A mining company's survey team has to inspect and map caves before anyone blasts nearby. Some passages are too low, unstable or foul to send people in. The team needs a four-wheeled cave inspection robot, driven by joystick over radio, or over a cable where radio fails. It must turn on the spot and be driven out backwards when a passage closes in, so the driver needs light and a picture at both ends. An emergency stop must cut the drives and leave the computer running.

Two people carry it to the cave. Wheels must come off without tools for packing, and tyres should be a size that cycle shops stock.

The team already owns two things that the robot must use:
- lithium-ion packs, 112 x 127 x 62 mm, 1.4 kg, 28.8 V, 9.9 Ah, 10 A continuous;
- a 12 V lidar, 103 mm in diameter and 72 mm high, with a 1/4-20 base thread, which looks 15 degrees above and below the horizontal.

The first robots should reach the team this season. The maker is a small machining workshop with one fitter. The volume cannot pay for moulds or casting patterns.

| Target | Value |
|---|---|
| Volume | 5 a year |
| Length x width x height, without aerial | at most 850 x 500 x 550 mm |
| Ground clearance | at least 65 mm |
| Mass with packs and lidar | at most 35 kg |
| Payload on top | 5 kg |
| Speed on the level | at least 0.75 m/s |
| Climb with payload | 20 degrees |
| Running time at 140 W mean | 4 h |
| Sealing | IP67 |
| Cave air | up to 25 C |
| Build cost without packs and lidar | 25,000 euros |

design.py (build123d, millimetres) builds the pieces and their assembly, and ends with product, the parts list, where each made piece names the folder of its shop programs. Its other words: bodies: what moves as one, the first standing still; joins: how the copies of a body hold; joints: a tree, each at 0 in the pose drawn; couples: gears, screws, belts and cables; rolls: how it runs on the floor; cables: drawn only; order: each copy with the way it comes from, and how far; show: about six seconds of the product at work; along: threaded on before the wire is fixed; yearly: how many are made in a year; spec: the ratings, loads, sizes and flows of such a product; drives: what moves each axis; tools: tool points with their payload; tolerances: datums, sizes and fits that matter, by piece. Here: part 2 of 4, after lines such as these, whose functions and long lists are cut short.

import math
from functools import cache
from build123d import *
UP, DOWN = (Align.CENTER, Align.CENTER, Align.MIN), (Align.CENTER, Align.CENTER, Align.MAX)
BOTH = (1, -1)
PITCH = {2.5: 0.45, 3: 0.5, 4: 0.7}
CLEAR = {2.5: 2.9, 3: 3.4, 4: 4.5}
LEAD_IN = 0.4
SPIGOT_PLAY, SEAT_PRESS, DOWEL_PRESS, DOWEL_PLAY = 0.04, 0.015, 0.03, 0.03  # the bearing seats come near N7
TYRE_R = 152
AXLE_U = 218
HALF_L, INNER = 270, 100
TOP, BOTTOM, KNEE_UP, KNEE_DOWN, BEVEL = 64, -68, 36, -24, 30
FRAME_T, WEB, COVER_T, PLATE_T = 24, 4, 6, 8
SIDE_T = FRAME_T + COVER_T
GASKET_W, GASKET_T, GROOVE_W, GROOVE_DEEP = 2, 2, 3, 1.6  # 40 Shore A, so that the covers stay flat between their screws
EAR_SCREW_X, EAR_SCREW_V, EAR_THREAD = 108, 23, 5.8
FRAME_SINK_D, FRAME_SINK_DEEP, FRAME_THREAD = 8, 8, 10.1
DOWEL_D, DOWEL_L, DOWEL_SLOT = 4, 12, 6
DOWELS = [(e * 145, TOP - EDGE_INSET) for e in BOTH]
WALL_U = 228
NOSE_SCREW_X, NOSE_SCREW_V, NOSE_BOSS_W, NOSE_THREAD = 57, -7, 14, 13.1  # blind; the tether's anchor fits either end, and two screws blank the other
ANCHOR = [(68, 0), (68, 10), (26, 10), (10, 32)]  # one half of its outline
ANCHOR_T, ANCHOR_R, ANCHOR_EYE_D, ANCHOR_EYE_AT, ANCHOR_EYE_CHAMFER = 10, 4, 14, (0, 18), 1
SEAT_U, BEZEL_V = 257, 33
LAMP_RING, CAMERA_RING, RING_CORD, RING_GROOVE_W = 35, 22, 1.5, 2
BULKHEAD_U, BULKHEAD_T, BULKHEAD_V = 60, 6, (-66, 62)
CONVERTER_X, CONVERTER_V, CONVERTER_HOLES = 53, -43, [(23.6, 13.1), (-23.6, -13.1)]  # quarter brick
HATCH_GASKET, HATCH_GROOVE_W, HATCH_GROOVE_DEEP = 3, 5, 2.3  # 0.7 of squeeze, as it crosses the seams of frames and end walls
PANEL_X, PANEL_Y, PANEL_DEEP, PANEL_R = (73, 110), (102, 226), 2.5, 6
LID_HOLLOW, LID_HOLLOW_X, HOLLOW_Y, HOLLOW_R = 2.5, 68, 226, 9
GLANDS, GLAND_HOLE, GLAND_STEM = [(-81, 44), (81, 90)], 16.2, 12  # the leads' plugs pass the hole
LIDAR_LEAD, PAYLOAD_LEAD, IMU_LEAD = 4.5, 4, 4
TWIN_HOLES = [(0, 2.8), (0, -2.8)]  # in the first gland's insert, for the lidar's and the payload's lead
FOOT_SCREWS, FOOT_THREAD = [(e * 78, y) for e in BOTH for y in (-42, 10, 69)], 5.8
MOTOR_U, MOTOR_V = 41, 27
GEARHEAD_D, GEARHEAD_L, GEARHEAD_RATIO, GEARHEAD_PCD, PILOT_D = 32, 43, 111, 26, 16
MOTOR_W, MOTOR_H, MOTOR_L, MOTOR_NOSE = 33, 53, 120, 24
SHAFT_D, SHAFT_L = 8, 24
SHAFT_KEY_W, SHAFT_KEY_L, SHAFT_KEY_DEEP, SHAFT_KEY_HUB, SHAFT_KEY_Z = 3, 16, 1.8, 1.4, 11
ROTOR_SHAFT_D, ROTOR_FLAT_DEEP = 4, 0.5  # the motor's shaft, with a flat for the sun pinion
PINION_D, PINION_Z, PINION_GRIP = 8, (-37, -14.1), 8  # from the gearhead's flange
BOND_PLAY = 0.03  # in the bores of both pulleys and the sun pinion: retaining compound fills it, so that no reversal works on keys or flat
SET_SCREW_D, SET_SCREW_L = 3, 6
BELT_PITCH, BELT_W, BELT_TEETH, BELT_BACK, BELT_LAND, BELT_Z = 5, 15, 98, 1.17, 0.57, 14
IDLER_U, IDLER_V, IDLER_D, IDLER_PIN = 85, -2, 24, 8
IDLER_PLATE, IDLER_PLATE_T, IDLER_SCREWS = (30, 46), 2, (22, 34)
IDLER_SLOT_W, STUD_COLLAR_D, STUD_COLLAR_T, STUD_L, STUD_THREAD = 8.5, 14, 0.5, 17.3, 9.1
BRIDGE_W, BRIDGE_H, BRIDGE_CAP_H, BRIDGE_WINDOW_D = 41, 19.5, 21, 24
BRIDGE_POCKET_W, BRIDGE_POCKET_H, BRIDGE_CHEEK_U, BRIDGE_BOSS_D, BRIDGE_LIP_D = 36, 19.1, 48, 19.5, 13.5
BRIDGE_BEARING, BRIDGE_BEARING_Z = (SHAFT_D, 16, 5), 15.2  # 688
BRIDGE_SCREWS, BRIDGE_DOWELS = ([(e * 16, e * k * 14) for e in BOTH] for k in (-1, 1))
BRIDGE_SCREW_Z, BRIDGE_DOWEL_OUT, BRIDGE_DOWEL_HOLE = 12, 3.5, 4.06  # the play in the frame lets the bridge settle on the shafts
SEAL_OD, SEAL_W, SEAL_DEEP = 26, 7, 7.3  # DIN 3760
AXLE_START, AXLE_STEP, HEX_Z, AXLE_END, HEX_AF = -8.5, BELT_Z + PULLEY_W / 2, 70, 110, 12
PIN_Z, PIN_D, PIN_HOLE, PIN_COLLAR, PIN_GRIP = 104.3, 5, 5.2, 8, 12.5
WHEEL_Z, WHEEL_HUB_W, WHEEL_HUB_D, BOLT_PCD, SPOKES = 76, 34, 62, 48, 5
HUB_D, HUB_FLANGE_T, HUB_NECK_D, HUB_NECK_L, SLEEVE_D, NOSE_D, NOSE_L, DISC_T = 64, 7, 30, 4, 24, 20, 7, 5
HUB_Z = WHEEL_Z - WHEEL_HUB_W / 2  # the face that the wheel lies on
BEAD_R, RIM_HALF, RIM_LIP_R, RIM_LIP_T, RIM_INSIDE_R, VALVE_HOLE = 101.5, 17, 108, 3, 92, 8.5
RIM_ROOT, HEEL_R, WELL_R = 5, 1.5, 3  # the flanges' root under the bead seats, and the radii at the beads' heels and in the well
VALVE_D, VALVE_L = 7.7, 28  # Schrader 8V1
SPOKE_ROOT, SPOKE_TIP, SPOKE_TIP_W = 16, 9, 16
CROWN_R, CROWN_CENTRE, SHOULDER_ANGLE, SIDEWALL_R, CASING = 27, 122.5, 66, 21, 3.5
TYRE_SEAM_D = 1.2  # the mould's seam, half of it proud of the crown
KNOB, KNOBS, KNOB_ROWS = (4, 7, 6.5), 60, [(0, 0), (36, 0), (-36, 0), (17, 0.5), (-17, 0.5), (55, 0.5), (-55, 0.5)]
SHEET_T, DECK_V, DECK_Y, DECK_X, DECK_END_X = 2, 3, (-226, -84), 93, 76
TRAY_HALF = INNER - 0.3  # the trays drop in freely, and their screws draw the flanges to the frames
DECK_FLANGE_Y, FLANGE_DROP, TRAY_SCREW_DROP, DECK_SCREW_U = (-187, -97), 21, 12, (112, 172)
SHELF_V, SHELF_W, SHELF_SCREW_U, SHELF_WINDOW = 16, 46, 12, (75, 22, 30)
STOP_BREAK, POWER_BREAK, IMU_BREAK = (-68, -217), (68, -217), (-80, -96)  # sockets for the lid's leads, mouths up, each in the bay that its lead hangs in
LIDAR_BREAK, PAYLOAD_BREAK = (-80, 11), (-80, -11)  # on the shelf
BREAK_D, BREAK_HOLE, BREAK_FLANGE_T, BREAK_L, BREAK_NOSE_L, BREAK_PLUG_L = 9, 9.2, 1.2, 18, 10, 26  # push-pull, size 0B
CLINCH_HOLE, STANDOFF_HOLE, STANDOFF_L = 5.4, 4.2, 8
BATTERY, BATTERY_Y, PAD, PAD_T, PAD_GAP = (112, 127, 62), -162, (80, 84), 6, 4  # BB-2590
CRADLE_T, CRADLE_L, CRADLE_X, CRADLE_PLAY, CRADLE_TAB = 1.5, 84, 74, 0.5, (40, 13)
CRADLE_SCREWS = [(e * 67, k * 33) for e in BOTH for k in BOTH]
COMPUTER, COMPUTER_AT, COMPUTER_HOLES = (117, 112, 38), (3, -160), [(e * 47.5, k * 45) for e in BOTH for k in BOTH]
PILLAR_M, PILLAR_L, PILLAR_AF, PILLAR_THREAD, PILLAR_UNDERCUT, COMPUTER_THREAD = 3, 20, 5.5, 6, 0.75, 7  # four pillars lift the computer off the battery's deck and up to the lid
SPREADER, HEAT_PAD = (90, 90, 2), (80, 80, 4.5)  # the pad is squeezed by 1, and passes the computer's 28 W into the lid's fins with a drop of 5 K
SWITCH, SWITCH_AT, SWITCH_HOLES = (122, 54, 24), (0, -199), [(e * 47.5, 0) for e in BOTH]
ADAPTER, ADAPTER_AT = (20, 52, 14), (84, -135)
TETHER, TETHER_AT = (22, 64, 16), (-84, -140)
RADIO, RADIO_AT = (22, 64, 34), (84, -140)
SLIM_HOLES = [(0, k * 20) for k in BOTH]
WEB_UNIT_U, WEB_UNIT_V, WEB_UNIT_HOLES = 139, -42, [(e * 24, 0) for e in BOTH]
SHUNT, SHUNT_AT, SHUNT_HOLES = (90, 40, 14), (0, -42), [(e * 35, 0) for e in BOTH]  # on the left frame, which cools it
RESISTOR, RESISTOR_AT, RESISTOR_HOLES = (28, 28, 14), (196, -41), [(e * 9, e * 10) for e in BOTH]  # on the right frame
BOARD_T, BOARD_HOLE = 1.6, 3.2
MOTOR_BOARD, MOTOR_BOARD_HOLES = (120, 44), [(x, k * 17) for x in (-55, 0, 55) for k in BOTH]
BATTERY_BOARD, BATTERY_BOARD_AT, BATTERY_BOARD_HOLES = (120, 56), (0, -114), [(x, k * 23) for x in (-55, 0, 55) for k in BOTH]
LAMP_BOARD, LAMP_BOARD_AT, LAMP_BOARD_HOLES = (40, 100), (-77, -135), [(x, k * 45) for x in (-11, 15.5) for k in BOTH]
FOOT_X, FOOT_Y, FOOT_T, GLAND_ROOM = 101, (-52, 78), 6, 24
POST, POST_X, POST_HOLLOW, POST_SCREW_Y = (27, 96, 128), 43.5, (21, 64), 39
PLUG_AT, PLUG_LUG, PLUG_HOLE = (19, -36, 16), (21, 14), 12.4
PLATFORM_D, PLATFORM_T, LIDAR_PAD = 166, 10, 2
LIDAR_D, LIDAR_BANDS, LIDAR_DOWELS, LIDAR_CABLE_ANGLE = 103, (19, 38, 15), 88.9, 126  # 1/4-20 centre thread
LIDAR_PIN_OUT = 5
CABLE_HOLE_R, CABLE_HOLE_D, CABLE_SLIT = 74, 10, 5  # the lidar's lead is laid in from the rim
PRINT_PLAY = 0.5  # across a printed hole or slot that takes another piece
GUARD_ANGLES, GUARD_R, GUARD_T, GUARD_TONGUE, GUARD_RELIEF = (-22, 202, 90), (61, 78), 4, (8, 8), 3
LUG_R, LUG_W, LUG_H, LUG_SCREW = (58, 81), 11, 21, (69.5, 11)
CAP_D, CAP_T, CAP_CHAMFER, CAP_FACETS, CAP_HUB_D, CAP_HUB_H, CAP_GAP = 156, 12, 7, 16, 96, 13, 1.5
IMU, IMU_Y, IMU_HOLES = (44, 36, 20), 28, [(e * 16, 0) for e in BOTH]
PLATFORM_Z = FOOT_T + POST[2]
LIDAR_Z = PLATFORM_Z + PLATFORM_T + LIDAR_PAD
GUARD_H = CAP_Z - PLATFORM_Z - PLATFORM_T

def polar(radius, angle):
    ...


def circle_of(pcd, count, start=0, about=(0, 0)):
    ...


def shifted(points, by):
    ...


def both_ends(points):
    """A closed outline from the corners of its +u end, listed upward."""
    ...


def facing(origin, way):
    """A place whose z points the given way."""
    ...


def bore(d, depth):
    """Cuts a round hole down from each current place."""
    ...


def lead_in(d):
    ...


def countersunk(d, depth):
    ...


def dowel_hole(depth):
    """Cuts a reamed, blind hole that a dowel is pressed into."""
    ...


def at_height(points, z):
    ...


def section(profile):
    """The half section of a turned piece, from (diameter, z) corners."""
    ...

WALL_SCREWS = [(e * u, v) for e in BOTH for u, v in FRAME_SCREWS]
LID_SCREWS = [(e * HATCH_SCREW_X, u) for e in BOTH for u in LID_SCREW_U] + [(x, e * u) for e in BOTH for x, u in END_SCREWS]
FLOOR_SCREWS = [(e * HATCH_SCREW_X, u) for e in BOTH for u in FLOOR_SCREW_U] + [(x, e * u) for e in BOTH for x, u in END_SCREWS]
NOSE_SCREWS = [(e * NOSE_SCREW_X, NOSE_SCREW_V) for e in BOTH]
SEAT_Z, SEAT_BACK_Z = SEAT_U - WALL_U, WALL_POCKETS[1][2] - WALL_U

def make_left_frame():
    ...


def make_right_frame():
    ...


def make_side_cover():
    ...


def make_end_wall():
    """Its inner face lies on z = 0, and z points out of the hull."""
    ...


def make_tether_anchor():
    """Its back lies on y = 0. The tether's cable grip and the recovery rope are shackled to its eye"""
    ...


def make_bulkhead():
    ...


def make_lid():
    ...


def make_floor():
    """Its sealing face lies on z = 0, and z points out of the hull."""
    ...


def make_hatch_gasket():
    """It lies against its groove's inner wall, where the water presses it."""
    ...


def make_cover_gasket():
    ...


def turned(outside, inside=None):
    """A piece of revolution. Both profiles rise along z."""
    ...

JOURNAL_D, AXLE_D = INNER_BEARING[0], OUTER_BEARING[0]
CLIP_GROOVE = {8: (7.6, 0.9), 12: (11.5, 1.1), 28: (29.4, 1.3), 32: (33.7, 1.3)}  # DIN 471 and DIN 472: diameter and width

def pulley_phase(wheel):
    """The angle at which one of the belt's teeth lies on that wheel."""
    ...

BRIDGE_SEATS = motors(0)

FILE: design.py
BRIDGE_SEAT_D, BRIDGE_LIP_Z = BRIDGE_BEARING[1] - SEAT_PRESS, BRIDGE_BEARING_Z + BRIDGE_BEARING[2]


def make_pulley_bridge():
    """Carries the outer ends of a frame's two gearhead shafts, and with them two thirds of each belt's pull. Its foot lies on z = 0"""
    with BuildPart() as bridge:
        with BuildSketch():
            SlotCenterToCenter(2 * MOTOR_U, BRIDGE_W)
            Circle(BRIDGE_WINDOW_D / 2, mode=Mode.SUBTRACT)
        extrude(amount=BRIDGE_H)
        with Locations(*BRIDGE_SEATS):
            Cylinder(BRIDGE_W / 2, BRIDGE_CAP_H, align=UP)
        with BuildSketch():  # a pocket for each pulley, open toward its axle
            SlotCenterPoint((2 * MOTOR_U, 0), (MOTOR_U, 0), BRIDGE_POCKET_W)
            with Locations((BRIDGE_CHEEK_U, 0)):
                Rectangle(BRIDGE_W, BRIDGE_W, align=(Align.MIN, Align.CENTER))
            mirror(about=Plane.YZ)
        extrude(amount=BRIDGE_POCKET_H, mode=Mode.SUBTRACT)
        with Locations(*at_height(BRIDGE_SEATS, BRIDGE_BEARING_Z)):
            Cylinder(BRIDGE_BOSS_D / 2, BRIDGE_POCKET_H - BRIDGE_BEARING_Z, align=UP)
        with Locations(*[facing((u, v, BRIDGE_BEARING_Z), (0, 0, -1)) for u, v in BRIDGE_SEATS]):
            bore(BRIDGE_SEAT_D, BRIDGE_BEARING[2])
            bore(BRIDGE_LIP_D, BRIDGE_CAP_H)
            lead_in(BRIDGE_SEAT_D)
        with Locations(*at_height(BRIDGE_SCREWS, BRIDGE_H)):
            bore(CLEAR[4], BRIDGE_H)
            bore(FRAME_SINK_D, BRIDGE_H - BRIDGE_SCREW_Z)
        with Locations(*[facing((u, v, 0), (0, 0, -1)) for u, v in BRIDGE_DOWELS]):
            dowel_hole(DOWEL_L - BRIDGE_DOWEL_OUT)
    return bridge.part


MOTOR_REAR = -GEARHEAD_L - MOTOR_L
MOTOR_SOCKETS = [(0, 0), (-7, 20), (7, 20)]  # power, CAN in, CAN out


def make_gearhead():
    """Its flange lies on z = 0 and its shaft points along z."""
    with BuildPart() as gearhead:
        add(turned([(GEARHEAD_D, -GEARHEAD_L), (GEARHEAD_D, -0.5), (GEARHEAD_D - 1, 0), (PILOT_D - SPIGOT_PLAY, 0), (PILOT_D - SPIGOT_PLAY, 1.7), (PILOT_D - 0.6, 2)], [(MOTOR_NOSE, -GEARHEAD_L), (MOTOR_NOSE, 5 - GEARHEAD_L), (8.1, 5 - GEARHEAD_L), (8.1, -16), (22, -16), (22, -9), (SHAFT_D + 0.06, -9), (SHAFT_D + 0.06, 2)]))
        with Locations(*circle_of(GEARHEAD_PCD, 4, 45)):
            bore(3, 5)
    return gearhead.part


def make_gearhead_shaft():
    with BuildPart() as shaft:
        add(turned([(21, -14), (21, -9.05), (SHAFT_D, -9.05), (SHAFT_D, SHAFT_L - 0.4), (SHAFT_D - 0.8, SHAFT_L)]))
        with BuildSketch(Plane.YZ.offset(SHAFT_D / 2 - SHAFT_KEY_DEEP)):
            with Locations((0, SHAFT_KEY_Z)):
                SlotOverall(SHAFT_KEY_L, SHAFT_KEY_W, rotation=90)
        extrude(amount=SHAFT_KEY_DEEP, mode=Mode.SUBTRACT)
    return shaft.part


def make_motor():
    """The controller lies beside the motor, toward +y."""
    with BuildPart() as motor:
        with BuildSketch(Plane.XY.offset(-GEARHEAD_L)):
            with Locations((0, (MOTOR_H - MOTOR_W) / 2)):
                RectangleRounded(MOTOR_W, MOTOR_H, 3)
        extrude(amount=-MOTOR_L)
        with Locations((0, 0, -GEARHEAD_L)):
            Cylinder(MOTOR_NOSE / 2, 4, align=UP)  # the gearhead's maker screws it onto this, sets its holes square to the case and locks it
        with Locations(*[(e * MOTOR_W / 2, y, MOTOR_REAR + MOTOR_L / 2) for e in BOTH for y in (16, 22, 28)]):
            Box(3, 3, MOTOR_L - 16, mode=Mode.SUBTRACT)  # cooling grooves
        revolve(section([(0, -140), (4.06, -140), (4.06, -118), (15, -118), (15, -58), (4.06, -58), (4.06, 4 - GEARHEAD_L), (0, 4 - GEARHEAD_L)]), Axis.Z, mode=Mode.SUBTRACT)
        with Locations(*at_height(MOTOR_SOCKETS, MOTOR_REAR + 3)):
            Box(10, 8, 3, align=DOWN, mode=Mode.SUBTRACT)
    return motor.part


def flatted(d):
    """The section of the motor's shaft at its flat, or of the bore that takes it."""
    with BuildSketch() as sketch:
        Circle(d / 2)
        with Locations((d / 2 - ROTOR_FLAT_DEEP, 0)):
            Rectangle(d, d, align=(Align.MIN, Align.CENTER), mode=Mode.SUBTRACT)
    return sketch.sketch


def make_motor_rotor():
    """The end of the flat is the shoulder that the sun pinion stops on."""
    shoulder = PINION_Z[0] + LEAD_IN
    with BuildPart() as rotor:
        add(turned([(ROTOR_SHAFT_D, -139), (ROTOR_SHAFT_D, -117.95), (14, -117.95), (14, -58.05), (ROTOR_SHAFT_D, -58.05), (ROTOR_SHAFT_D, shoulder)]))
        with BuildSketch(Plane.XY.offset(shoulder)):
            add(flatted(ROTOR_SHAFT_D))
        extrude(amount=PINION_GRIP - LEAD_IN)
        chamfer(rotor.edges().group_by(Axis.Z)[-1], LEAD_IN)
    return rotor.part


def make_sun_pinion():
    """It slides onto the shaft, whose rear end is shut in by encoder and controller. The bore runs through, so that air and spare compound leave away from the motor's bearing."""
    rear, front = PINION_Z
    with BuildPart() as pinion:
        with BuildSketch(Plane.XY.offset(rear)):
            Circle(PINION_D / 2)
            add(flatted(ROTOR_SHAFT_D + BOND_PLAY), mode=Mode.SUBTRACT)
        extrude(amount=front - rear)
        with Locations(facing((0, 0, rear), (0, 0, -1))):
            lead_in(ROTOR_SHAFT_D + BOND_PLAY)
    return pinion.part


def parallel_key(width, length):
    with BuildPart() as key:
        with BuildSketch():
            SlotOverall(length, width)
        extrude(amount=width)
    return key.part


def inner_ring(bearing, outside):
    d, _, width = bearing
    return turned([(outside, 0), (outside, width)], [(d + 0.6, 0), (d, 0.3), (d, width - 0.3), (d + 0.6, width)])


def outer_ring(bearing, inside):
    _, d, width = bearing
    middle = (bearing[0] + 3 * d) / 4
    return turned([(d - 0.6, 0), (d, 0.3), (d, width - 0.3), (d - 0.6, width)], [(middle, 0), (middle, 0.3), (inside, 0.3), (inside, width - 0.3), (middle, width - 0.3), (middle, width)])


def make_shaft_seal():
    """Its closed back lies on z = 0. The sprung lip faces the water, which presses it shut; it is packed with grease, and the hub's neck shields it."""
    ring = [(25.2, 0), (SEAL_OD, 0.7), (SEAL_OD, 6.3), (25.2, SEAL_W), (23.4, SEAL_W), (22.9, 6.6), (22.9, 2)]
    lip = [(19.2, 2), (18.5, 3), (20, 4.2), (20, 6.2), (19.2, 6.6), (18.2, 6.6), (AXLE_D, 5), (17.9, 2), (AXLE_D, 0.7), (AXLE_D, 0.3), (18, 0)]
    with BuildPart() as seal:
        revolve(section(ring + lip), Axis.Z)
    return seal.part


def o_ring(d):
    with BuildPart() as ring:
        Torus((d + RING_CORD) / 2, RING_CORD / 2)
    return ring.part


def shaft_circlip(d, thickness, lug, back, hole):
    floor = CLIP_GROOVE[d][0] / 2
    with BuildPart() as clip:
        with BuildSketch():
            with Locations((0, 0.2 * back)):
                Circle(floor + 0.8 * back)
            with Locations((0, -0.6 * floor)):
                Rectangle(6 * hole, floor + lug, align=(Align.CENTER, Align.MAX))
            Circle(floor + lug, mode=Mode.INTERSECT)
            Circle(floor, mode=Mode.SUBTRACT)
            Rectangle(2 * hole, 2 * d, align=(Align.CENTER, Align.MAX), mode=Mode.SUBTRACT)
            with Locations(*[(e * 2 * hole, -math.sqrt((floor + lug - hole) ** 2 - 4 * hole**2)) for e in BOTH]):
                Circle(hole / 2, mode=Mode.SUBTRACT)
        extrude(amount=thickness)
    return clip.part


def bore_circlip(d):
    floor = CLIP_GROOVE[d][0] / 2
    with BuildPart() as clip:
        with BuildSketch():
            Circle(floor)
            with Locations((0, -0.6)):
                Circle(floor - 2.3, mode=Mode.SUBTRACT)
            with Locations((0, 2.4 - floor)):
                Rectangle(13, 4.8)
            Circle(floor, mode=Mode.INTERSECT)
            Rectangle(5.4, 2 * floor, align=(Align.CENTER, Align.MAX), mode=Mode.SUBTRACT)
            with Locations(*[(e * 4.6, 3.1 - floor) for e in BOTH]):
                Circle(1, mode=Mode.SUBTRACT)
        extrude(amount=1.2)
    return clip.part


# Wheels

HUB_BACK, HUB_END = -HUB_FLANGE_T - HUB_NECK_L, WHEEL_HUB_W + NOSE_L
HUB_BORE, HEX_PILOT = AXLE_D + 0.05, HEX_AF
HUB_OUTSIDE = [(HUB_NECK_D - 1, HUB_BACK), (HUB_NECK_D, HUB_BACK + 0.5), (HUB_NECK_D, -HUB_FLANGE_T), (HUB_D - 3, -HUB_FLANGE_T), (HUB_D, 1.5 - HUB_FLANGE_T), (HUB_D, -0.5), (HUB_D - 1, 0), (SLEEVE_D, 0), (SLEEVE_D, WHEEL_HUB_W - 2), (SLEEVE_D - 2, WHEEL_HUB_W - 1), (NOSE_D, WHEEL_HUB_W - 1), (NOSE_D, HUB_END - 0.8), (NOSE_D - 1.6, HUB_END)]
HUB_INSIDE = [(HUB_BORE + 1.6, HUB_BACK), (HUB_BORE, HUB_BACK + 0.8), (HUB_BORE, HEX_Z - HUB_Z), (HEX_PILOT, HEX_Z - HUB_Z), (HEX_PILOT, HUB_END)]
WHEEL_BOLTS = circle_of(BOLT_PCD, SPOKES, 180 / SPOKES)


def make_hub():
    with BuildPart() as hub:
        add(turned(HUB_OUTSIDE, HUB_INSIDE))
        with BuildSketch():
            RegularPolygon(HEX_AF / 2, 6, major_radius=False, rotation=30)
        extrude(amount=HUB_END, mode=Mode.SUBTRACT)
        with Locations(*WHEEL_BOLTS):
            bore(4, HUB_FLANGE_T)
    return hub.part


DISC_OUTSIDE = [(HUB_D - 1, 0), (HUB_D, 0.5), (HUB_D, DISC_T - 1.5), (HUB_D - 3, DISC_T)]
DISC_INSIDE = [(NOSE_D + 0.2, 0), (NOSE_D + 0.2, DISC_T - LEAD_IN), (NOSE_D + 0.2 + 2 * LEAD_IN, DISC_T)]


def make_hub_disc():
    with BuildPart() as disc:
        add(turned(DISC_OUTSIDE, DISC_INSIDE))
        with Locations(*at_height(WHEEL_BOLTS, DISC_T)):  # the ring pin's collar passes over the heads
            countersunk(4, DISC_T)
    return disc.part


def make_wheel():
    """Five spokes; the valve hole lies on +x, between two of them."""
    half, lip = WHEEL_HUB_W / 2, RIM_HALF + RIM_LIP_T
    with BuildPart() as wheel:
        with BuildSketch() as star:
            Circle(WHEEL_HUB_D / 2)
            Circle(BEAD_R - 5.5)
            Circle(RIM_INSIDE_R + 0.5, mode=Mode.SUBTRACT)
            Circle(WHEEL_HUB_D / 2)
            with PolarLocations(0, SPOKES, 180 / SPOKES):
                Polygon((0, -SPOKE_ROOT / 2), (RIM_INSIDE_R + 2, -SPOKE_TIP / 2), (RIM_INSIDE_R + 2, SPOKE_TIP / 2), (0, SPOKE_ROOT / 2), align=None)
            fillet(star.vertices().filter_by(lambda v: math.hypot(v.X, v.Y) < RIM_INSIDE_R + 1), 9)
        extrude(amount=half, both=True)
        lens = [(SLEEVE_D + 0.4, half), (WHEEL_HUB_D + 2, half), (2 * RIM_INSIDE_R, SPOKE_TIP_W / 2), (2 * BEAD_R, SPOKE_TIP_W / 2)]
        revolve(section([(d, -z) for d, z in lens] + lens[::-1]), Axis.Z, mode=Mode.INTERSECT)
        heel, well = (BEAD_R, RIM_HALF), (BEAD_R - 4.5, 5)
        rim = [(RIM_INSIDE_R, 6), (BEAD_R - RIM_ROOT, lip - 2), (BEAD_R - RIM_ROOT / 2, lip), (RIM_LIP_R - 1, lip), (RIM_LIP_R, lip - 1), (RIM_LIP_R, RIM_HALF), heel, (BEAD_R, 9), well]
        with BuildSketch(Plane.XZ) as profile:
            Polygon(*[(r, -z) for r, z in rim], *reversed(rim), align=None)
            for corner, radius in ((heel, HEEL_R), (well, WELL_R)):
                fillet([v for v in profile.vertices() if math.dist((v.X, abs(v.Y)), corner) < 0.01], radius)
        revolve(axis=Axis.Z)
        with Locations(*at_height(WHEEL_BOLTS, half)):
            bore(CLEAR[4] + 0.2, WHEEL_HUB_W)
        with Locations(*at_height(circle_of(BOLT_PCD - 4, SPOKES), half)):
            bore(12, WHEEL_HUB_W)  # lightens the hub
        with Locations(facing((BEAD_R, 0, 0), (1, 0, 0))):
            bore(VALVE_HOLE, BEAD_R - RIM_INSIDE_R + 1)
    return wheel.part


def tyre_section(inset, foot):
    """The casing's section, so far inside its skin, closed at radius foot."""
    r, z = polar(CROWN_R - inset, SHOULDER_ANGLE)
    r, neck, half = r + CROWN_CENTRE, RIM_LIP_R + 0.2 + inset / 2, RIM_HALF - inset
    with BuildSketch(Plane.XZ) as sketch:
        with BuildLine():
            ThreePointArc((r, -z), (CROWN_CENTRE + CROWN_R - inset, 0), (r, z))
            RadiusArc((r, z), (neck, half), inset - SIDEWALL_R)
            Polyline((neck, half), (foot, half), (foot, -half), (neck, -half))
            RadiusArc((neck, -half), (r, -z), inset - SIDEWALL_R)
        make_face()
    return sketch.sketch


def make_tyre():
    with BuildPart() as tyre:
        revolve(tyre_section(0, BEAD_R), Axis.Z)
        fillet(tyre.edges().filter_by(GeomType.CIRCLE).filter_by(lambda edge: math.isclose(edge.radius, BEAD_R)), HEEL_R)
        revolve(tyre_section(CASING, BEAD_R - 1), Axis.Z, mode=Mode.SUBTRACT)
        Torus(CROWN_CENTRE + CROWN_R, TYRE_SEAM_D / 2)
        with Locations(*[Rot(0, 0, (k + lag) * 360 / KNOBS) * Pos(CROWN_CENTRE, 0, 0) * Rot(0, lean, 0) * Pos(TYRE_R - CROWN_CENTRE - KNOB[0] / 2, 0, 0) for k in range(KNOBS) for lean, lag in KNOB_ROWS]):
            Box(*KNOB)
    return tyre.part


def make_inner_tube():
    with BuildPart() as tube:
        revolve(tyre_section(CASING, BEAD_R), Axis.Z)
        revolve(tyre_section(CASING + 1, BEAD_R + 1), Axis.Z, mode=Mode.SUBTRACT)
        with Locations(facing((BEAD_R + 0.5, 0, 0), (-1, 0, 0))):
            Cylinder(VALVE_D / 2, VALVE_L + 0.5, align=UP)
    return tube.part


def make_valve_cap():
    return turned([(9.5, -6), (9.5, 3), (7, 5)], [(VALVE_D, -6), (VALVE_D, 0), (0, 0), (0, 5)])


def make_ring_pin():
    """A detent pin; its collar lies on z = 0."""
    with BuildPart() as pin:
        add(turned([(3.5, -PIN_GRIP - 6), (PIN_D, -PIN_GRIP - 5.2), (PIN_D, 0), (PIN_COLLAR, 0), (PIN_COLLAR, 2), (PIN_D, 2), (PIN_D, 9.2), (3.6, 10)]))
        with Locations(*[(e * 4, 0, 2) for e in BOTH]):
            Box(5, 6, 8, align=UP, mode=Mode.SUBTRACT)
        with Locations((0, 0, 7.3)):
            Cylinder(1.2, PIN_D, rotation=(0, 90, 0), mode=Mode.SUBTRACT)
        with Locations((1.95, 0, -PIN_GRIP - 1)):
            Sphere(1)
    return pin.part


def make_pull_ring():
    with BuildPart() as ring:
        with Locations((0, 0, 17.5)):
            Torus(10.25, 0.75, rotation=(90, 0, 0))
    return ring.part


# Decks, shelf and cradles

FRONT_DECK_SCREWS = shifted(COMPUTER_HOLES, COMPUTER_AT) + shifted(SLIM_HOLES, ADAPTER_AT)
REAR_DECK_SCREWS = shifted(SWITCH_HOLES, SWITCH_AT) + shifted(SLIM_HOLES, TETHER_AT) + shifted(SLIM_HOLES, RADIO_AT)
FRONT_STANDOFFS, REAR_STANDOFFS = shifted(LAMP_BOARD_HOLES, LAMP_BOARD_AT), shifted(BATTERY_BOARD_HOLES, BATTERY_BOARD_AT)
CRADLE_NUTS = shifted(CRADLE_SCREWS, (0, BATTERY_Y))
DECK_CORNERS = [(DECK_END_X, DECK_Y[0]), (DECK_END_X, DECK_FLANGE_Y[0]), (TRAY_HALF, DECK_FLANGE_Y[0]), (TRAY_HALF, DECK_FLANGE_Y[1]), (DECK_X, DECK_FLANGE_Y[1]), (DECK_X, DECK_Y[1])]


def channel(first, last, screws):
    """A sheet whose top lies on z = 0, bent down against both side frames, with holes for clinch nuts."""
    with BuildPart() as part:
        with BuildSketch(Plane.XZ.offset(-last)):
            with Locations((0, -FLANGE_DROP)):
                RectangleRounded(2 * TRAY_HALF, 2 * FLANGE_DROP, 2 * SHEET_T)
                RectangleRounded(2 * (TRAY_HALF - SHEET_T), 2 * (FLANGE_DROP - SHEET_T), SHEET_T, mode=Mode.SUBTRACT)
            Rectangle(2 * INNER, FLANGE_DROP, align=(Align.CENTER, Align.MAX), mode=Mode.INTERSECT)
        extrude(amount=last - first)
        with Locations(*[facing((INNER, y, -TRAY_SCREW_DROP), (1, 0, 0)) for y in screws]):
            bore(CLINCH_HOLE, 2 * INNER)
    return part.part


def deck(screws, standoffs, sockets):
    with BuildPart() as part:
        add(channel(*DECK_Y, [-u for u in DECK_SCREW_U]))
        with BuildSketch():
            Polygon(*both_ends(DECK_CORNERS), align=None)
        extrude(amount=-FLANGE_DROP, mode=Mode.INTERSECT)
        for points, d in ((screws, CLEAR[3]), (standoffs, STANDOFF_HOLE), (CRADLE_NUTS, CLINCH_HOLE), (sockets, BREAK_HOLE)):
            with Locations(*points):
                bore(d, SHEET_T)
    return part.part


def make_front_deck():
    return deck(FRONT_DECK_SCREWS, FRONT_STANDOFFS, [STOP_BREAK, POWER_BREAK])


def make_rear_deck():
    return deck(REAR_DECK_SCREWS, REAR_STANDOFFS, [IMU_BREAK])


def make_shelf():
    with BuildPart() as shelf:
        add(channel(-SHELF_W / 2, SHELF_W / 2, [e * SHELF_SCREW_U for e in BOTH]))
        with BuildSketch():
            with Locations((SHELF_WINDOW[0], 0)):
                RectangleRounded(*SHELF_WINDOW[1:], 5)
            with Locations(LIDAR_BREAK, PAYLOAD_BREAK):
                Circle(BREAK_HOLE / 2)
            with Locations(*MOTOR_BOARD_HOLES):
                Circle(STANDOFF_HOLE / 2)
        extrude(amount=-SHEET_T, mode=Mode.SUBTRACT)
    return shelf.part


CRADLE_DEEP = PAD_GAP + BATTERY[2] + CRADLE_T
CRADLE_HALF = [size / 2 + CRADLE_PLAY + CRADLE_T for size in BATTERY[:2]]


def make_battery_cradle():
    """Its underside lies on z = 0; a tab at each end keeps the pack from sliding."""
    t, (x, y) = CRADLE_T, CRADLE_HALF
    with BuildPart() as cradle:
        with BuildSketch(Plane.XZ) as hat:
            Polygon(*both_ends([(x, 0), (x, CRADLE_DEEP - t), (CRADLE_X, CRADLE_DEEP - t), (CRADLE_X, CRADLE_DEEP), (x - t, CRADLE_DEEP), (x - t, t)]), align=None)
            for radius, corners in ((2 * t, [(x, 0), (x - t, CRADLE_DEEP)]), (t, [(x - t, t), (x, CRADLE_DEEP - t)])):
                fillet([v for v in hat.vertices() if any(math.dist((abs(v.X), v.Y), c) < 0.01 for c in corners)], radius)
        extrude(amount=CRADLE_L / 2, both=True)
        with BuildSketch(Plane.YZ):
            RectangleRounded(2 * y, 4 * CRADLE_TAB[1], 2 * t, align=(Align.CENTER, Align.MIN))
            with Locations((0, t)):
                RectangleRounded(2 * (y - t), 4 * CRADLE_TAB[1], t, align=(Align.CENTER, Align.MIN), mode=Mode.SUBTRACT)
            Rectangle(2 * y, CRADLE_TAB[1], align=(Align.CENTER, Align.MIN), mode=Mode.INTERSECT)
        extrude(amount=CRADLE_TAB[0] / 2, both=True)
        with Locations(*at_height(CRADLE_SCREWS, CRADLE_DEEP)):
            bore(CLEAR[4], t)
    return cradle.part


def make_battery_pad():
    with BuildPart() as pad:
        with BuildSketch():
            RectangleRounded(*PAD, 5)
        extrude(amount=PAD_T)
    return pad.part


# Electronics


def make_battery():
    with BuildPart() as battery:
        Box(*BATTERY, align=UP)
        fillet(battery.edges(), 3)
        with Locations((0, BATTERY[1] / 2, BATTERY[2] / 2)):
            Cylinder(12, 16, rotation=(-90, 0, 0), align=UP)  # six-pole socket with its angled plug
        with Locations((0, BATTERY[1] / 2 + 10, BATTERY[2] / 2)):
            Box(20, 10, 13, align=UP)
    return battery.part


def case(size, radius, holes, deep=5):
    """The case of a bought unit, standing on z = 0, with M3 threads in its base."""
    with BuildPart() as part:
        with BuildSketch():
            RectangleRounded(*size[:2], radius)
        extrude(amount=size[2])
        chamfer(part.edges().group_by(Axis.Z)[-1], 1)
        with Locations(*[facing((x, y, 0), (0, 0, -1)) for x, y in holes]):
            bore(3, deep)
    return part.part


COMPUTER_PORTS, SWITCH_PORTS, SLIM_PORTS = [-40, -20, 0, 20, 40], [13 * k for k in range(-4, 5)], [-20, 0, 20]


def make_computer():
    """It has no fan: its processor lies against the heat spreader on top."""
    with BuildPart() as computer:
        add(case(COMPUTER, 9, COMPUTER_HOLES, COMPUTER_THREAD))
        with Locations(*[(x, COMPUTER[1] / 2, 14) for x in COMPUTER_PORTS]):
            Box(13, 6, 9, mode=Mode.SUBTRACT)
        with BuildSketch(Plane.XY.offset(COMPUTER[2])):
            RectangleRounded(*SPREADER[:2], 5)
        extrude(amount=SPREADER[2])
    return computer.part


def make_heat_pad():
    with BuildPart() as pad:
        Box(*HEAT_PAD, align=UP)
    return pad.part


def make_computer_pillar():
    """Its shoulder lies on z = 0, and its stud points down."""
    with BuildPart() as pillar:
        Cylinder(0.59 * PILLAR_AF, PILLAR_L, align=UP)
        chamfer(pillar.edges().filter_by(GeomType.CIRCLE), 0.08 * PILLAR_AF)  # turned ends, which cut the hexagon's corners
        with BuildSketch():
            RegularPolygon(PILLAR_AF / 2, 6, major_radius=False, rotation=30)
        extrude(amount=PILLAR_L, mode=Mode.INTERSECT)
        with Locations((0, 0, PILLAR_L)):
            bore(PILLAR_M, PILLAR_THREAD)
        Cylinder(PILLAR_M / 2 - 0.65 * PITCH[PILLAR_M], PILLAR_UNDERCUT, align=DOWN)
        with Locations((0, 0, -PILLAR_UNDERCUT)):
            Cylinder(PILLAR_M / 2, PILLAR_THREAD - PILLAR_UNDERCUT, align=DOWN)
        chamfer(pillar.edges().group_by(Axis.Z)[0], 0.6 * PITCH[PILLAR_M])
    return pillar.part


def make_network_switch():
    with BuildPart() as switch:
        add(case(SWITCH, 2, SWITCH_HOLES))
        with Locations(*[(x, SWITCH[1] / 2, 12) for x in SWITCH_PORTS]):
            Box(11.7, 6, 9, mode=Mode.SUBTRACT)
    return switch.part


def make_can_adapter():
    with BuildPart() as adapter:
        add(case(ADAPTER, 3, SLIM_HOLES))
        with Locations(*[(0, k * ADAPTER[1] / 2, 9) for k in BOTH]):
            Box(12, 6, 5, mode=Mode.SUBTRACT)
    return adapter.part


def slim_unit(size):
    with BuildPart() as unit:
        add(case(size, 2, SLIM_HOLES))
        with Locations(*[(0, y, size[2]) for y in SLIM_PORTS]):
            Box(11.7, 9, 6, mode=Mode.SUBTRACT)
    return unit.part


WEB_UNIT, WEB_UNIT_PORTS = (38, 44), [-15, -5, 5, 15]


def web_unit(height):
    """A relay or a cased board on a flange, with its terminals toward -x."""
    with BuildPart() as unit:
        with BuildSketch():
            RectangleRounded(58, WEB_UNIT[1], 3)
            with Locations(*WEB_UNIT_HOLES):
                Circle(CLEAR[4] / 2, mode=Mode.SUBTRACT)
        extrude(amount=4)
        Box(*WEB_UNIT, height, align=UP)
        chamfer(unit.edges().group_by(Axis.Z)[-1], 1)
        with Locations(*[(-WEB_UNIT[0] / 2, y, 14) for y in WEB_UNIT_PORTS]):
            Box(6, 8, 8, mode=Mode.SUBTRACT)
    return unit.part


def make_shunt_regulator():
    with BuildPart() as regulator:
        add(case(SHUNT, 2, SHUNT_HOLES))
        with Locations((0, -SHUNT[1] / 2, SHUNT[2] / 2 + 1)):
            Box(11, 6, 6, mode=Mode.SUBTRACT)  # socket
    return regulator.part


def make_stop_resistor():
    """Both its leads leave toward -x."""
    length, width, height = RESISTOR
    with BuildPart() as resistor:
        with BuildSketch():
            RectangleRounded(length, width, 2)
            with Locations(*RESISTOR_HOLES):
                Circle(CLEAR[3] / 2, mode=Mode.SUBTRACT)
        extrude(amount=2)
        Box(length, height - 1, height, align=UP)
        chamfer(resistor.edges().filter_by(Axis.X).group_by(Axis.Z)[-1], 3)
    return resistor.part


CONVERTER_PORTS = [-15, -5, 5, 15]


def make_converter():
    with BuildPart() as converter:
        with BuildSketch():
            RectangleRounded(58, 37, 2)
            with Locations(*CONVERTER_HOLES):
                Circle(CLEAR[3] / 2, mode=Mode.SUBTRACT)
        extrude(amount=2.5)
        Box(40, 37, 13, align=UP)
        with Locations(*[(x, 18.5, 8) for x in CONVERTER_PORTS]):
            Box(7, 6, 6, mode=Mode.SUBTRACT)
    return converter.part


def board(size, holes):
    with BuildPart() as part:
        with BuildSketch():
            RectangleRounded(*size, 2)
            with Locations(*holes):
                Circle(BOARD_HOLE / 2, mode=Mode.SUBTRACT)
        extrude(amount=BOARD_T)
    return part.part

def make_motor_board():
    return board(MOTOR_BOARD, MOTOR_BOARD_HOLES)


def make_battery_board():
    return board(BATTERY_BOARD, BATTERY_BOARD_HOLES)


def make_lamp_board():
    return board(LAMP_BOARD, LAMP_BOARD_HOLES)


def make_lead_socket():
    """Its flange lies on z = 0."""
    floor = BREAK_FLANGE_T - BREAK_NOSE_L
    return turned([(7, -BREAK_L), (7, 4 - BREAK_L), (BREAK_D, 4 - BREAK_L), (BREAK_D, 0), (10, 0), (10, BREAK_FLANGE_T)], [(0, -BREAK_L), (0, floor), (7, floor), (7, BREAK_FLANGE_T - LEAD_IN), (7 + 2 * LEAD_IN, BREAK_FLANGE_T)])


def make_lead_plug():
    """Its shoulder lies on z = 0."""
    return turned([(6.2, -BREAK_NOSE_L), (7, LEAD_IN - BREAK_NOSE_L), (7, 0), (9.5, 0), (9.5, 17), (8, 18), (8, BREAK_PLUG_L - 2), (6, BREAK_PLUG_L)])


# Fittings in the lid; each seats on z = 0

STOP_TRAVEL, POWER_TRAVEL = 4, 2.5


def make_stop_body():
    return turned([(16, -9.5), (16, 0), (22, 0), (22, 2), (20, 4), (20, 15.5), (19, 16)], [(0, -9.5), (0, 6), (13.2, 6), (13.2, 16)])


def make_stop_head():
    with BuildPart() as head:
        add(turned([(26, 16), (26, 30.5)], [(20.6, 16), (20.6, 20.5), (0, 20.5), (0, 30.5)]))
        fillet(head.edges().group_by(Axis.Z)[-1], 1.5)
        with Locations((0, 0, 10.2)):
            Cylinder(6.5, 11, align=UP)
    return head.part


def make_stop_contacts():
    with BuildPart() as contacts:
        with Locations((0, 0, -9.5)):
            Cylinder(7.9, 18.5, align=DOWN)
        with Locations(*[(0, k * 2, -28) for k in BOTH]):
            Box(2.8, 0.5, 5, align=DOWN)
    return contacts.part


def make_power_switch():
    with BuildPart() as switch:
        add(turned([(14, -26), (14, -15), (16, -15), (16, 0), (18, 0), (18, 1.2), (16.4, 2)], [(0, -26), (0, -3.1), (12.2, -3.1), (12.2, 2)]))
        with Locations(*[(x, 0, -26) for x in (-4, 0, 4)]):
            Box(0.5, 2.8, 5, align=DOWN)
    return switch.part


def make_power_button():
    return turned([(12, -0.5), (12, 2), (11.4, 2.3)])


def make_charge_socket():
    """IEC 61076-2-111 M12 power socket."""
    with BuildPart() as socket:
        add(turned([(16, -15), (16, 0), (20, 0), (20, 3.6), (19.2, 4)], [(0, -15), (0, 3.5), (8.4, 3.5), (8.4, -5), (12, -5), (12, 4)]))
        with Locations(*at_height(circle_of(5.5, 4, 45), 3.5)):
            bore(1.5, 8)
    return socket.part


def make_network_socket():
    with BuildPart() as socket:
        add(turned([(20, -17), (20, 0), (24, 0), (24, 2.5), (21, 2.5), (21, 6), (20, 6.5)]))
        with Locations((0, 0, 6.5)):
            Box(11.7, 8.2, 13, align=DOWN, mode=Mode.SUBTRACT)  # RJ-45
    return socket.part


def make_aerial_socket():
    return turned([(6.35, -10), (6.35, 0), (10, 0), (10, 1.5), (6.35, 1.5), (6.35, 7)], [(0, -10), (0, 5), (4.6, 5), (4.6, 7)])


def make_charge_cap():
    return turned([(12, -2), (12, 4), (16, 4), (16, 7.5), (15, 8)], [(8.6, -2), (8.6, 4), (0, 4), (0, 8)])


def make_network_cap():
    return turned([(24, 2.5), (24, 8), (23, 8.5)], [(21, 2.5), (21, 6.5), (0, 6.5), (0, 8.5)])


def make_aerial_cap():
    return turned([(8, 2), (8, 8), (7, 8.5)], [(6.35, 2), (6.35, 7), (0, 7), (0, 8.5)])


def make_vent():
    return turned([(12, -9), (12, 0), (17, 0), (17, 2), (14, 2), (14, 3), (17, 3), (17, 5), (14, 6)])


def cable_gland(places, leads):
    with BuildPart() as gland:
        with BuildSketch():
            RegularPolygon(9.5, 6, major_radius=False)
        extrude(amount=8)
        Cylinder(8, GLAND_STEM, align=DOWN)
        with BuildSketch():
            for place, d in zip(places, leads):
                with Locations(place):
                    Circle(d / 2)
        extrude(amount=2 * PLATE_T, both=True, mode=Mode.SUBTRACT)
    return gland.part


def make_cable_gland():
    return cable_gland(TWIN_HOLES, (LIDAR_LEAD, PAYLOAD_LEAD))


def make_one_hole_gland():
    return cable_gland([(0, 0)], [IMU_LEAD])


# Mast

POST_SCREWS = [(e * POST_X, k * POST_SCREW_Y) for e in BOTH for k in BOTH]
LIDAR_PINS = [(e * LIDAR_DOWELS / 2, 0) for e in BOTH]
CABLE_HOLE_AT = polar(CABLE_HOLE_R, LIDAR_CABLE_ANGLE)


def make_mast_foot():
    x, y, z = PLUG_AT
    with BuildPart() as foot:
        with BuildSketch():
            with Locations((0, sum(FOOT_Y) / 2)):
                RectangleRounded(2 * FOOT_X, FOOT_Y[1] - FOOT_Y[0], 3)
        extrude(amount=FOOT_T)
        with BuildSketch(Plane.XZ.offset(-y)):  # the lug that holds the payload plug
            with Locations((x, z)):
                Circle(PLUG_LUG[0] / 2)
                Rectangle(PLUG_LUG[0], z - 1, align=(Align.CENTER, Align.MAX))
                Circle(PLUG_HOLE / 2, mode=Mode.SUBTRACT)
                with Locations((0, PLUG_HOLE / 2 / math.sqrt(2))):  # a roof that prints without support
                    Trapezoid(PLUG_HOLE / math.sqrt(2), 2.6, 45, align=(Align.CENTER, Align.MIN), mode=Mode.SUBTRACT)
        extrude(amount=-PLUG_LUG[1])
        with Locations(*at_height(FOOT_SCREWS, FOOT_T)):
            countersunk(3, FOOT_T)
        with Locations(*[facing((x, y, 0), (0, 0, -1)) for x, y in POST_SCREWS]):
            countersunk(4, FOOT_T)
        with Locations((*GLANDS[0], FOOT_T)):
            bore(GLAND_ROOM, FOOT_T)
    return foot.part


def make_mast_post():
    with BuildPart() as post:
        with BuildSketch():
            RectangleRounded(*POST[:2], 1.5)
            RectangleRounded(*POST_HOLLOW, 4, mode=Mode.SUBTRACT)
        extrude(amount=POST[2])
        with Locations(*[facing((0, k * POST_SCREW_Y, z), (0, 0, way)) for k in BOTH for z, way in ((0, -1), (POST[2], 1))]):
            bore(5, 10)  # heat-set inserts
    return post.part


def make_platform():
    with BuildPart() as platform:
        Cylinder(PLATFORM_D / 2, PLATFORM_T, align=UP)
        chamfer(platform.edges().filter_by(GeomType.CIRCLE), 0.6)
        Cylinder(LIDAR_D / 2, PLATFORM_T + LIDAR_PAD, align=UP)
        for angle in GUARD_ANGLES:  # a forked lug for each upright
            plane = Plane(Rot(0, 0, angle) * Plane.XZ.location)
            with BuildSketch(plane) as lug:
                with Locations((LUG_R[0], 1)):
                    Rectangle(LUG_R[1] - LUG_R[0], PLATFORM_T + LUG_H - 1, align=Align.MIN)
                fillet(lug.vertices().group_by(Axis.Y)[-1], 3)
                with Locations((LUG_SCREW[0], PLATFORM_T + LUG_SCREW[1])):
                    Circle(CLEAR[3] / 2, mode=Mode.SUBTRACT)
            extrude(amount=LUG_W / 2, both=True)
            with BuildSketch(plane):
                with Locations((GUARD_R[0] - 0.3, PLATFORM_T)):
                    Rectangle(PLATFORM_D, LUG_H, align=Align.MIN)
            extrude(amount=(GUARD_T + PRINT_PLAY) / 2, both=True, mode=Mode.SUBTRACT)
        with Locations(*at_height(POST_SCREWS, PLATFORM_T)):
            countersunk(4, PLATFORM_T)
        with Locations((0, 0, PLATFORM_T + LIDAR_PAD)):
            bore(6.8, PLATFORM_T + LIDAR_PAD)
        with Locations(*at_height(LIDAR_PINS, PLATFORM_T + LIDAR_PAD)):
            bore(DOWEL_D + PRINT_PLAY, DOWEL_L - LIDAR_PIN_OUT)
            lead_in(DOWEL_D + PRINT_PLAY)
        with Locations(*at_height(shifted(IMU_HOLES, (0, IMU_Y)), PLATFORM_T + LIDAR_PAD)):
            bore(CLEAR[3], PLATFORM_T + LIDAR_PAD)
            bore(7, PLATFORM_T + LIDAR_PAD - 4)
        with BuildSketch():
            with Locations(CABLE_HOLE_AT):
                Circle(CABLE_HOLE_D / 2)
            SlotCenterPoint(polar(PLATFORM_D / 2, LIDAR_CABLE_ANGLE), CABLE_HOLE_AT, CABLE_SLIT)
        extrude(amount=PLATFORM_T, mode=Mode.SUBTRACT)
    return platform.part


GUARD_CORNERS = [(GUARD_R[0], 0), (GUARD_R[1], 0), (GUARD_R[1], GUARD_H), (GUARD_R[0] + GUARD_TONGUE[0], GUARD_H), (GUARD_R[0] + GUARD_TONGUE[0], GUARD_H + GUARD_TONGUE[1]), (GUARD_R[0], GUARD_H + GUARD_TONGUE[1])]


def make_guard_upright():
    with BuildPart() as upright:
        with BuildSketch():
            Polygon(*shifted(GUARD_CORNERS, (-GUARD_R[0], 0)), align=None)
            with Locations((LUG_SCREW[0] - GUARD_R[0], LUG_SCREW[1])):
                Circle(CLEAR[3] / 2, mode=Mode.SUBTRACT)
            with Locations((GUARD_TONGUE[0] + GUARD_RELIEF / 2, GUARD_H)):
                Circle(GUARD_RELIEF / 2, mode=Mode.SUBTRACT)  # corner relief
        extrude(amount=GUARD_T)
    return upright.part


def make_guard_cap():
    with BuildPart() as cap:
        add(turned([(CAP_HUB_D, -CAP_HUB_H), (CAP_HUB_D, 0), (CAP_D, 0), (CAP_D, CAP_T)], [(CAP_HUB_D - 8, -CAP_HUB_H), (CAP_HUB_D - 8, CAP_T - 5), (0, CAP_T - 5), (0, CAP_T)]))
        with BuildSketch(Plane.XY.offset(CAP_T)):  # the chamfer is cut in flat facets
            RegularPolygon(CAP_D / 2 - CAP_CHAMFER, CAP_FACETS)
        extrude(amount=-CAP_T - CAP_HUB_H, taper=-45, mode=Mode.INTERSECT)
        with Locations(*[Rot(0, 0, angle) * Pos(GUARD_R[0] + GUARD_TONGUE[0] / 2, 0, 0) for angle in GUARD_ANGLES]):
            Box(GUARD_TONGUE[0] + PRINT_PLAY, GUARD_T + PRINT_PLAY, GUARD_TONGUE[1] + PRINT_PLAY, align=UP, mode=Mode.SUBTRACT)
    return cap.part


def make_lidar_base():
    base, band, _ = LIDAR_BANDS
    with BuildPart() as part:
        add(turned([(LIDAR_D - 1, 0), (LIDAR_D, 0.5), (LIDAR_D, base), (12, base), (12, base + band)]))
        with Locations(facing((*polar(LIDAR_D / 2 + 5, LIDAR_CABLE_ANGLE), 13), (*polar(1, LIDAR_CABLE_ANGLE), 0))):
            Cylinder(4.5, 8, align=DOWN)  # cable outlet
        Cylinder(6.35 / 2, 8, align=UP, mode=Mode.SUBTRACT)
        with Locations(*LIDAR_PINS):
            Cylinder(DOWEL_D / 2 + 0.1, LIDAR_PIN_OUT + 0.5, align=UP, mode=Mode.SUBTRACT)
    return part.part


def make_lidar_window():
    base, band, _ = LIDAR_BANDS
    return turned([(LIDAR_D - 1.5, base), (LIDAR_D - 1.5, base + band)], [(LIDAR_D - 7, base), (LIDAR_D - 7, base + band)])


def make_lidar_top():
    low, high = sum(LIDAR_BANDS[:2]), sum(LIDAR_BANDS)
    return turned([(LIDAR_D, low), (LIDAR_D, high - 1), (LIDAR_D - 2, high)])


def make_lidar_rotor():
    base, band, _ = LIDAR_BANDS
    with BuildPart() as rotor:
        add(turned([(20, base + 0.05), (20, base + 2), (88, base + 2), (88, base + band - 2), (20, base + band - 2), (20, base + band - 0.05)], [(12.06, base + 0.05), (12.06, base + band - 0.05)]))
        with Locations(*[facing((e * 15, -44, base + band / 2), (0, -1, 0)) for e in BOTH]):
            bore(24, 14)  # sending and receiving lens
    return rotor.part


def make_inertial_unit():
    with BuildPart() as unit:
        add(case(IMU, 3, IMU_HOLES))
        with Locations(facing((10, IMU[1] / 2, 12), (0, 1, 0))):
            Cylinder(4, 4, align=UP)  # socket
    return unit.part


def make_payload_plug():
    """IEC 61076-2-101 M12 coupling; its shoulder lies on z = 0."""
    with BuildPart() as plug:
        add(turned([(12, -PLUG_LUG[1] - 8), (12, 0), (17, 0), (17, 3), (14, 3), (14, 5), (16, 5), (16, 17), (15, 18)], [(0, -PLUG_LUG[1] - 8), (0, 15), (8, 15), (8, 8), (12, 8), (12, 18)]))
        with PolarLocations(8.2, 12):
            with Locations((0, 0, 11)):
                Cylinder(0.8, 9, mode=Mode.SUBTRACT)
    return plug.part


def make_plug_boot():
    return turned([(7, -44), (10, -32), (18, -26), (18, -18), (17, -17), (17, -9), (19, -8), (19, 0)], [(0, -44), (0, -9), (12, -9), (12, 0)])


# Fasteners

SOCKET = {2.5: 1.5, 3: 2, 4: 2.5, 6.35: 4}


def screw(standard, d, length):
    tip = [(0.78 * d, -length), (d, 0.12 * d - length)]
    if standard == "ISO10642":
        head, top = [(d, -0.62 * d), (2.24 * d, 0)], 0
    elif standard == "ISO4762":
        head, top = [(d, 0), (1.5 * d + 1, 0), (1.5 * d + 1, 0.9 * d), (1.35 * d + 0.9, d)], d
    else:
        head, top = [(d, 0), (1.9 * d, 0), (1.9 * d, 0.08 * d), (1.72 * d, 0.22 * d), (1.35 * d, 0.42 * d), (0.8 * d, 0.55 * d)], 0.55 * d
    with BuildPart() as part:
        add(turned(tip + head))
        with BuildSketch(Plane.XY.offset(top)):
            RegularPolygon((SOCKET[d] + 0.5 * (standard == "ISO4762")) / 2, 6, major_radius=False)
        extrude(amount=-0.42 * d, mode=Mode.SUBTRACT)
    return part.part


def make_set_screw():
    with BuildPart() as part:
        add(turned([(2.3, -SET_SCREW_L), (SET_SCREW_D, 0.4 - SET_SCREW_L), (SET_SCREW_D, 0)]))
        with BuildSketch():
            RegularPolygon(0.75, 6, major_radius=False)
        extrude(amount=-2, mode=Mode.SUBTRACT)
    return part.part


def nut(d, flats, height):
    with BuildPart() as part:
        with BuildSketch():
            RegularPolygon(flats / 2, 6, major_radius=False)
            Circle(d / 2, mode=Mode.SUBTRACT)
        extrude(amount=height)
    return part.part


def make_lock_nut():
    with BuildPart() as part:
        add(nut(3, 5.5, 2.4))
        add(turned([(5.2, 2.4), (5.2, 3.4), (4.4, 4)], [(3, 2.4), (3, 4)]))
    return part.part


def sleeve(d, outside, first, last):
    return turned([(outside, first), (outside, last)], [(d, first), (d, last)])


def make_clinch_nut():
    return turned([(CLINCH_HOLE, -0.9), (CLINCH_HOLE, 0), (7.9, 0), (7.9, 2)], [(4, -0.9), (4, 2)])


def make_dowel():
    return turned([(DOWEL_D - 0.8, 0), (DOWEL_D, 0.4), (DOWEL_D, DOWEL_L - 0.4), (DOWEL_D - 0.8, DOWEL_L)])


SCREWS = {
    "Hatch screw, nylon patch": ("ISO10642", 4, 16),
    "Frame screw, thread lock": ("ISO4762", 4, 25),
    "Ear screw": ("ISO10642", 3, 25),
    "Nose screw, nylon patch": ("ISO10642", 4, 12),
    "Anchor screw, thread lock": ("ISO4762", 4, 20),
    "Bulkhead screw, thread lock": ("ISO10642", 3, 10),
    "Cup screw, thread lock": ("ISO10642", 3, 10),
    "Gearhead screw, thread lock": ("ISO10642", 3, 8),
    "Tray screw, thread lock": ("ISO10642", 4, 8),
    "Cover screw, nylon patch": ("ISO7380", 4, 10),
    "Flange screw, thread lock": ("ISO4762", 3, 8),
    "Stud screw, thread lock": ("ISO7380", 4, 10),
    "Idler screw, thread lock": ("ISO7380", 4, 6),
    "Bridge screw, thread lock": ("ISO4762", 4, 16),
    "Wheel screw, thread lock": ("ISO10642", 4, 45),
    "Bezel screw": ("ISO4762", 3, 12),
    "Window screw": ("ISO7380", 2.5, 8),
    "Lamp screw, nylon patch": ("ISO7380", 2.5, 6),
    "Relay screw, thread lock": ("ISO7380", 4, 8),
    "Regulator screw, thread lock": ("ISO10642", 3, 8),
    "Resistor screw, thread lock": ("ISO7380", 3, 6),
    "Converter screw, thread lock": ("ISO7380", 3, 8),
    "Unit screw, nylon patch": ("ISO7380", 3, 6),
    "Board screw, nylon patch": ("ISO7380", 3, 6),
    "Cradle screw, thread lock": ("ISO7380", 4, 6),
    "Foot screw, nylon patch": ("ISO10642", 3, 10),
    "Post screw, nylon patch": ("ISO10642", 4, 12),
    "Platform screw, nylon patch": ("ISO10642", 4, 16),
    "Guard screw": ("ISO7380", 3, 16),
    "Sensor screw, nylon patch": ("ISO7380", 3, 8),
}

# Places

FLIP, HALF_TURN = Rot(180, 0, 0), Rot(0, 0, 180)
ENDS = [Pos(0, 0, TYRE_R), Pos(0, 0, TYRE_R) * HALF_TURN]  # front, rear
SIDES = [end * Plane((INNER, 0, 0), (0, 1, 0), (1, 0, 0)).location for end in ENDS]  # left, right; x is u, y is v, z points outward
LEVELS = list(zip(SIDES, BOTH))
CORNERS = [(side, level, e) for side, level in LEVELS for e in BOTH]
CORNER_NAMES = ["rear left", "front left", "front right", "rear right"]
WALLS = [end * Pos(0, -WALL_U, 0) * Rot(90, 0, 0) for end in ENDS]
BEZELS = [wall * Pos(0, BEZEL_V, SEAT_Z) for wall in WALLS]
BULKHEADS = [end * Pos(0, -BULKHEAD_U, 0) * Rot(90, 0, 0) for end in ENDS]
CONVERTERS = [bulkhead * Pos(e * CONVERTER_X, CONVERTER_V, BULKHEAD_T) for bulkhead in BULKHEADS for e in BOTH]
RELAYS = [side * Pos(WEB_UNIT_U, WEB_UNIT_V, 0) * FLIP for side in SIDES]
CAPTURES = [side * Pos(-WEB_UNIT_U, WEB_UNIT_V, 0) * Rot(0, 180, 0) for side in SIDES]
ON_SHUNT, ON_RESISTOR = (side * Pos(*at) * FLIP for side, at in zip(SIDES, (SHUNT_AT, RESISTOR_AT)))
DECKS = [end * Pos(0, 0, DECK_V) for end in ENDS]
SHELF = ENDS[0] * Pos(0, 0, SHELF_V)
ON_PILLARS = DECKS[0] * Pos(*COMPUTER_AT, PILLAR_L)
BREAKS = [place * Pos(*at) for place, at in ((DECKS[0], STOP_BREAK), (SHELF, PAYLOAD_BREAK), (DECKS[0], POWER_BREAK), (SHELF, LIDAR_BREAK), (DECKS[1], IMU_BREAK))]  # two of four pins, then three of seven
CRADLES = [place * Pos(0, BATTERY_Y, -SHEET_T - CRADLE_DEEP) for place in DECKS]
BOARDS = [place * Pos(*at, STANDOFF_L - SHEET_T) for place, at in ((DECKS[0], LAMP_BOARD_AT), (DECKS[1], BATTERY_BOARD_AT), (SHELF, (0, 0)))]
STANDOFFS = [place * Pos(x, y, -SHEET_T) for place, points in ((DECKS[0], FRONT_STANDOFFS), (DECKS[1], REAR_STANDOFFS), (SHELF, MOTOR_BOARD_HOLES)) for x, y in points]
TRAY_NUTS = [place * facing((e * (TRAY_HALF - SHEET_T), y, -TRAY_SCREW_DROP), (-e, 0, 0)) for place, ys in ((DECKS[0], DECK_SCREW_U), (DECKS[1], DECK_SCREW_U), (SHELF, (SHELF_SCREW_U, -SHELF_SCREW_U))) for e in BOTH for y in (-ys[0], -ys[1])]
LID, FLOOR = ENDS[0] * Pos(0, 0, TOP), ENDS[0] * Pos(0, 0, BOTTOM) * FLIP
ON_PANEL, UNDER_PANEL = LID * Pos(0, 0, PLATE_T - PANEL_DEEP), LID * Pos(0, 0, LID_HOLLOW)
MAST = LID * Pos(0, 0, PLATE_T)
PLATFORM, LIDAR = MAST * Pos(0, 0, PLATFORM_Z), MAST * Pos(0, 0, LIDAR_Z)
GUARDS = [PLATFORM * Rot(0, 0, angle) * Pos(0, 0, PLATFORM_T) * Rot(90, 0, 0) for angle in GUARD_ANGLES]
PLUG = MAST * Pos(*PLUG_AT) * Rot(90, 0, 0)


def meshed(level, e, wheel):
    """The turn that brings a pulley's grooves to the belt's teeth."""
    x, y = polar(1, pulley_phase(wheel))
    return Rot(0, 0, math.degrees(math.atan2(level * y, -e * x)))


SPINDLES = [side * Pos(e * AXLE_U, 0, 0) for side, _, e in CORNERS]
AXLE_LINES = [place * meshed(level, e, 0) for place, (_, level, e) in zip(SPINDLES, CORNERS)]
WHEELS = [place * Rot(0, 0, turn) for place, turn in zip(AXLE_LINES, (0, 180, 0, 180))]
MOTORS = [side * Pos(e * MOTOR_U, level * MOTOR_V, 0) * Rot(0, 0, 90 - 90 * level) for side, level, e in CORNERS]
SHAFTS = [side * Pos(e * MOTOR_U, level * MOTOR_V, 0) * meshed(level, e, 2) for side, level, e in CORNERS]
BELTS = [side * Plane((e * AXLE_U, 0, BELT_Z), (-e, 0, 0), (0, 0, -e * level)).location for side, level, e in CORNERS]
BRIDGES = [side * Pos(0, level * MOTOR_V, WEB) for side, level in LEVELS]
IDLERS = [side * Pos(e * IDLER_U, level * IDLER_V, WEB) * Rot(0, 0, 90 - 90 * level) for side, level, e in CORNERS]
ROLLER_Z = IDLER_PLATE_T + STUD_COLLAR_T


def each(places, piece, *offset):
    """One copy of the piece at each place."""
    step = offset[0] if offset and isinstance(offset[0], Location) else Pos(0, 0, offset[0] if offset else 0)
    return [place * step * piece for place in places]


def spots(places, points, z, turn=Rot(0, 0, 0)):
    """The points of a hole pattern at height z, on each place."""
    return [place * Pos(x, y, z) * turn for place in places for x, y in points]


if __name__ == "__main__":
    fix = {name: screw(*size) for name, size in SCREWS.items()}
    converter, dowel, clinch_nut = make_converter(), make_dowel(), make_clinch_nut()
    lead_socket, lead_plug = make_lead_socket(), make_lead_plug()
    assembly = Compound(children=[
        SIDES[0] * make_left_frame(),  # Left frame-1
        SIDES[1] * make_right_frame(),  # Right frame-1
        *each(WALLS, make_end_wall()),  # End wall
        *each(BULKHEADS, make_bulkhead()),  # Bulkhead
        *each(SIDES, make_side_cover(), FRAME_T),  # Side cover
        LID * make_lid(),  # Lid-1
        FLOOR * make_floor(),  # Floor-1
        *each([LID, FLOOR], make_hatch_gasket(), HATCH_GROOVE_DEEP - HATCH_GASKET),  # Hatch gasket
        *each(SIDES, make_cover_gasket(), FRAME_T - GROOVE_DEEP),  # Cover gasket
        *each(spots(SIDES, DOWELS, SIDE_T - 1 - DOWEL_L), dowel),  # Cover dowel
        *each(spots([LID], LID_SCREWS, PLATE_T) + spots([FLOOR], FLOOR_SCREWS, PLATE_T), fix["Hatch screw, nylon patch"]),  # Hatch screw, nylon patch
        *each(spots(SIDES, WALL_SCREWS, FRAME_T - FRAME_SINK_DEEP), fix["Frame screw, thread lock"]),  # Frame screw, thread lock
        *each(spots(WALLS, [(e * EAR_SCREW_X, EAR_SCREW_V) for e in BOTH], HALF_L - WALL_U), fix["Ear screw"]),  # Ear screw
        *each(spots(WALLS[:1], NOSE_SCREWS, HALF_L - WALL_U), fix["Nose screw, nylon patch"]),  # Nose screw, nylon patch
        WALLS[1] * Pos(0, NOSE_SCREW_V + ANCHOR_T / 2, HALF_L - WALL_U) * Rot(90, 0, 0) * make_tether_anchor(),  # Tether anchor-1
        *each(spots(WALLS[1:], NOSE_SCREWS, HALF_L - WALL_U + ANCHOR[1][1]), fix["Anchor screw, thread lock"]),  # Anchor screw, thread lock
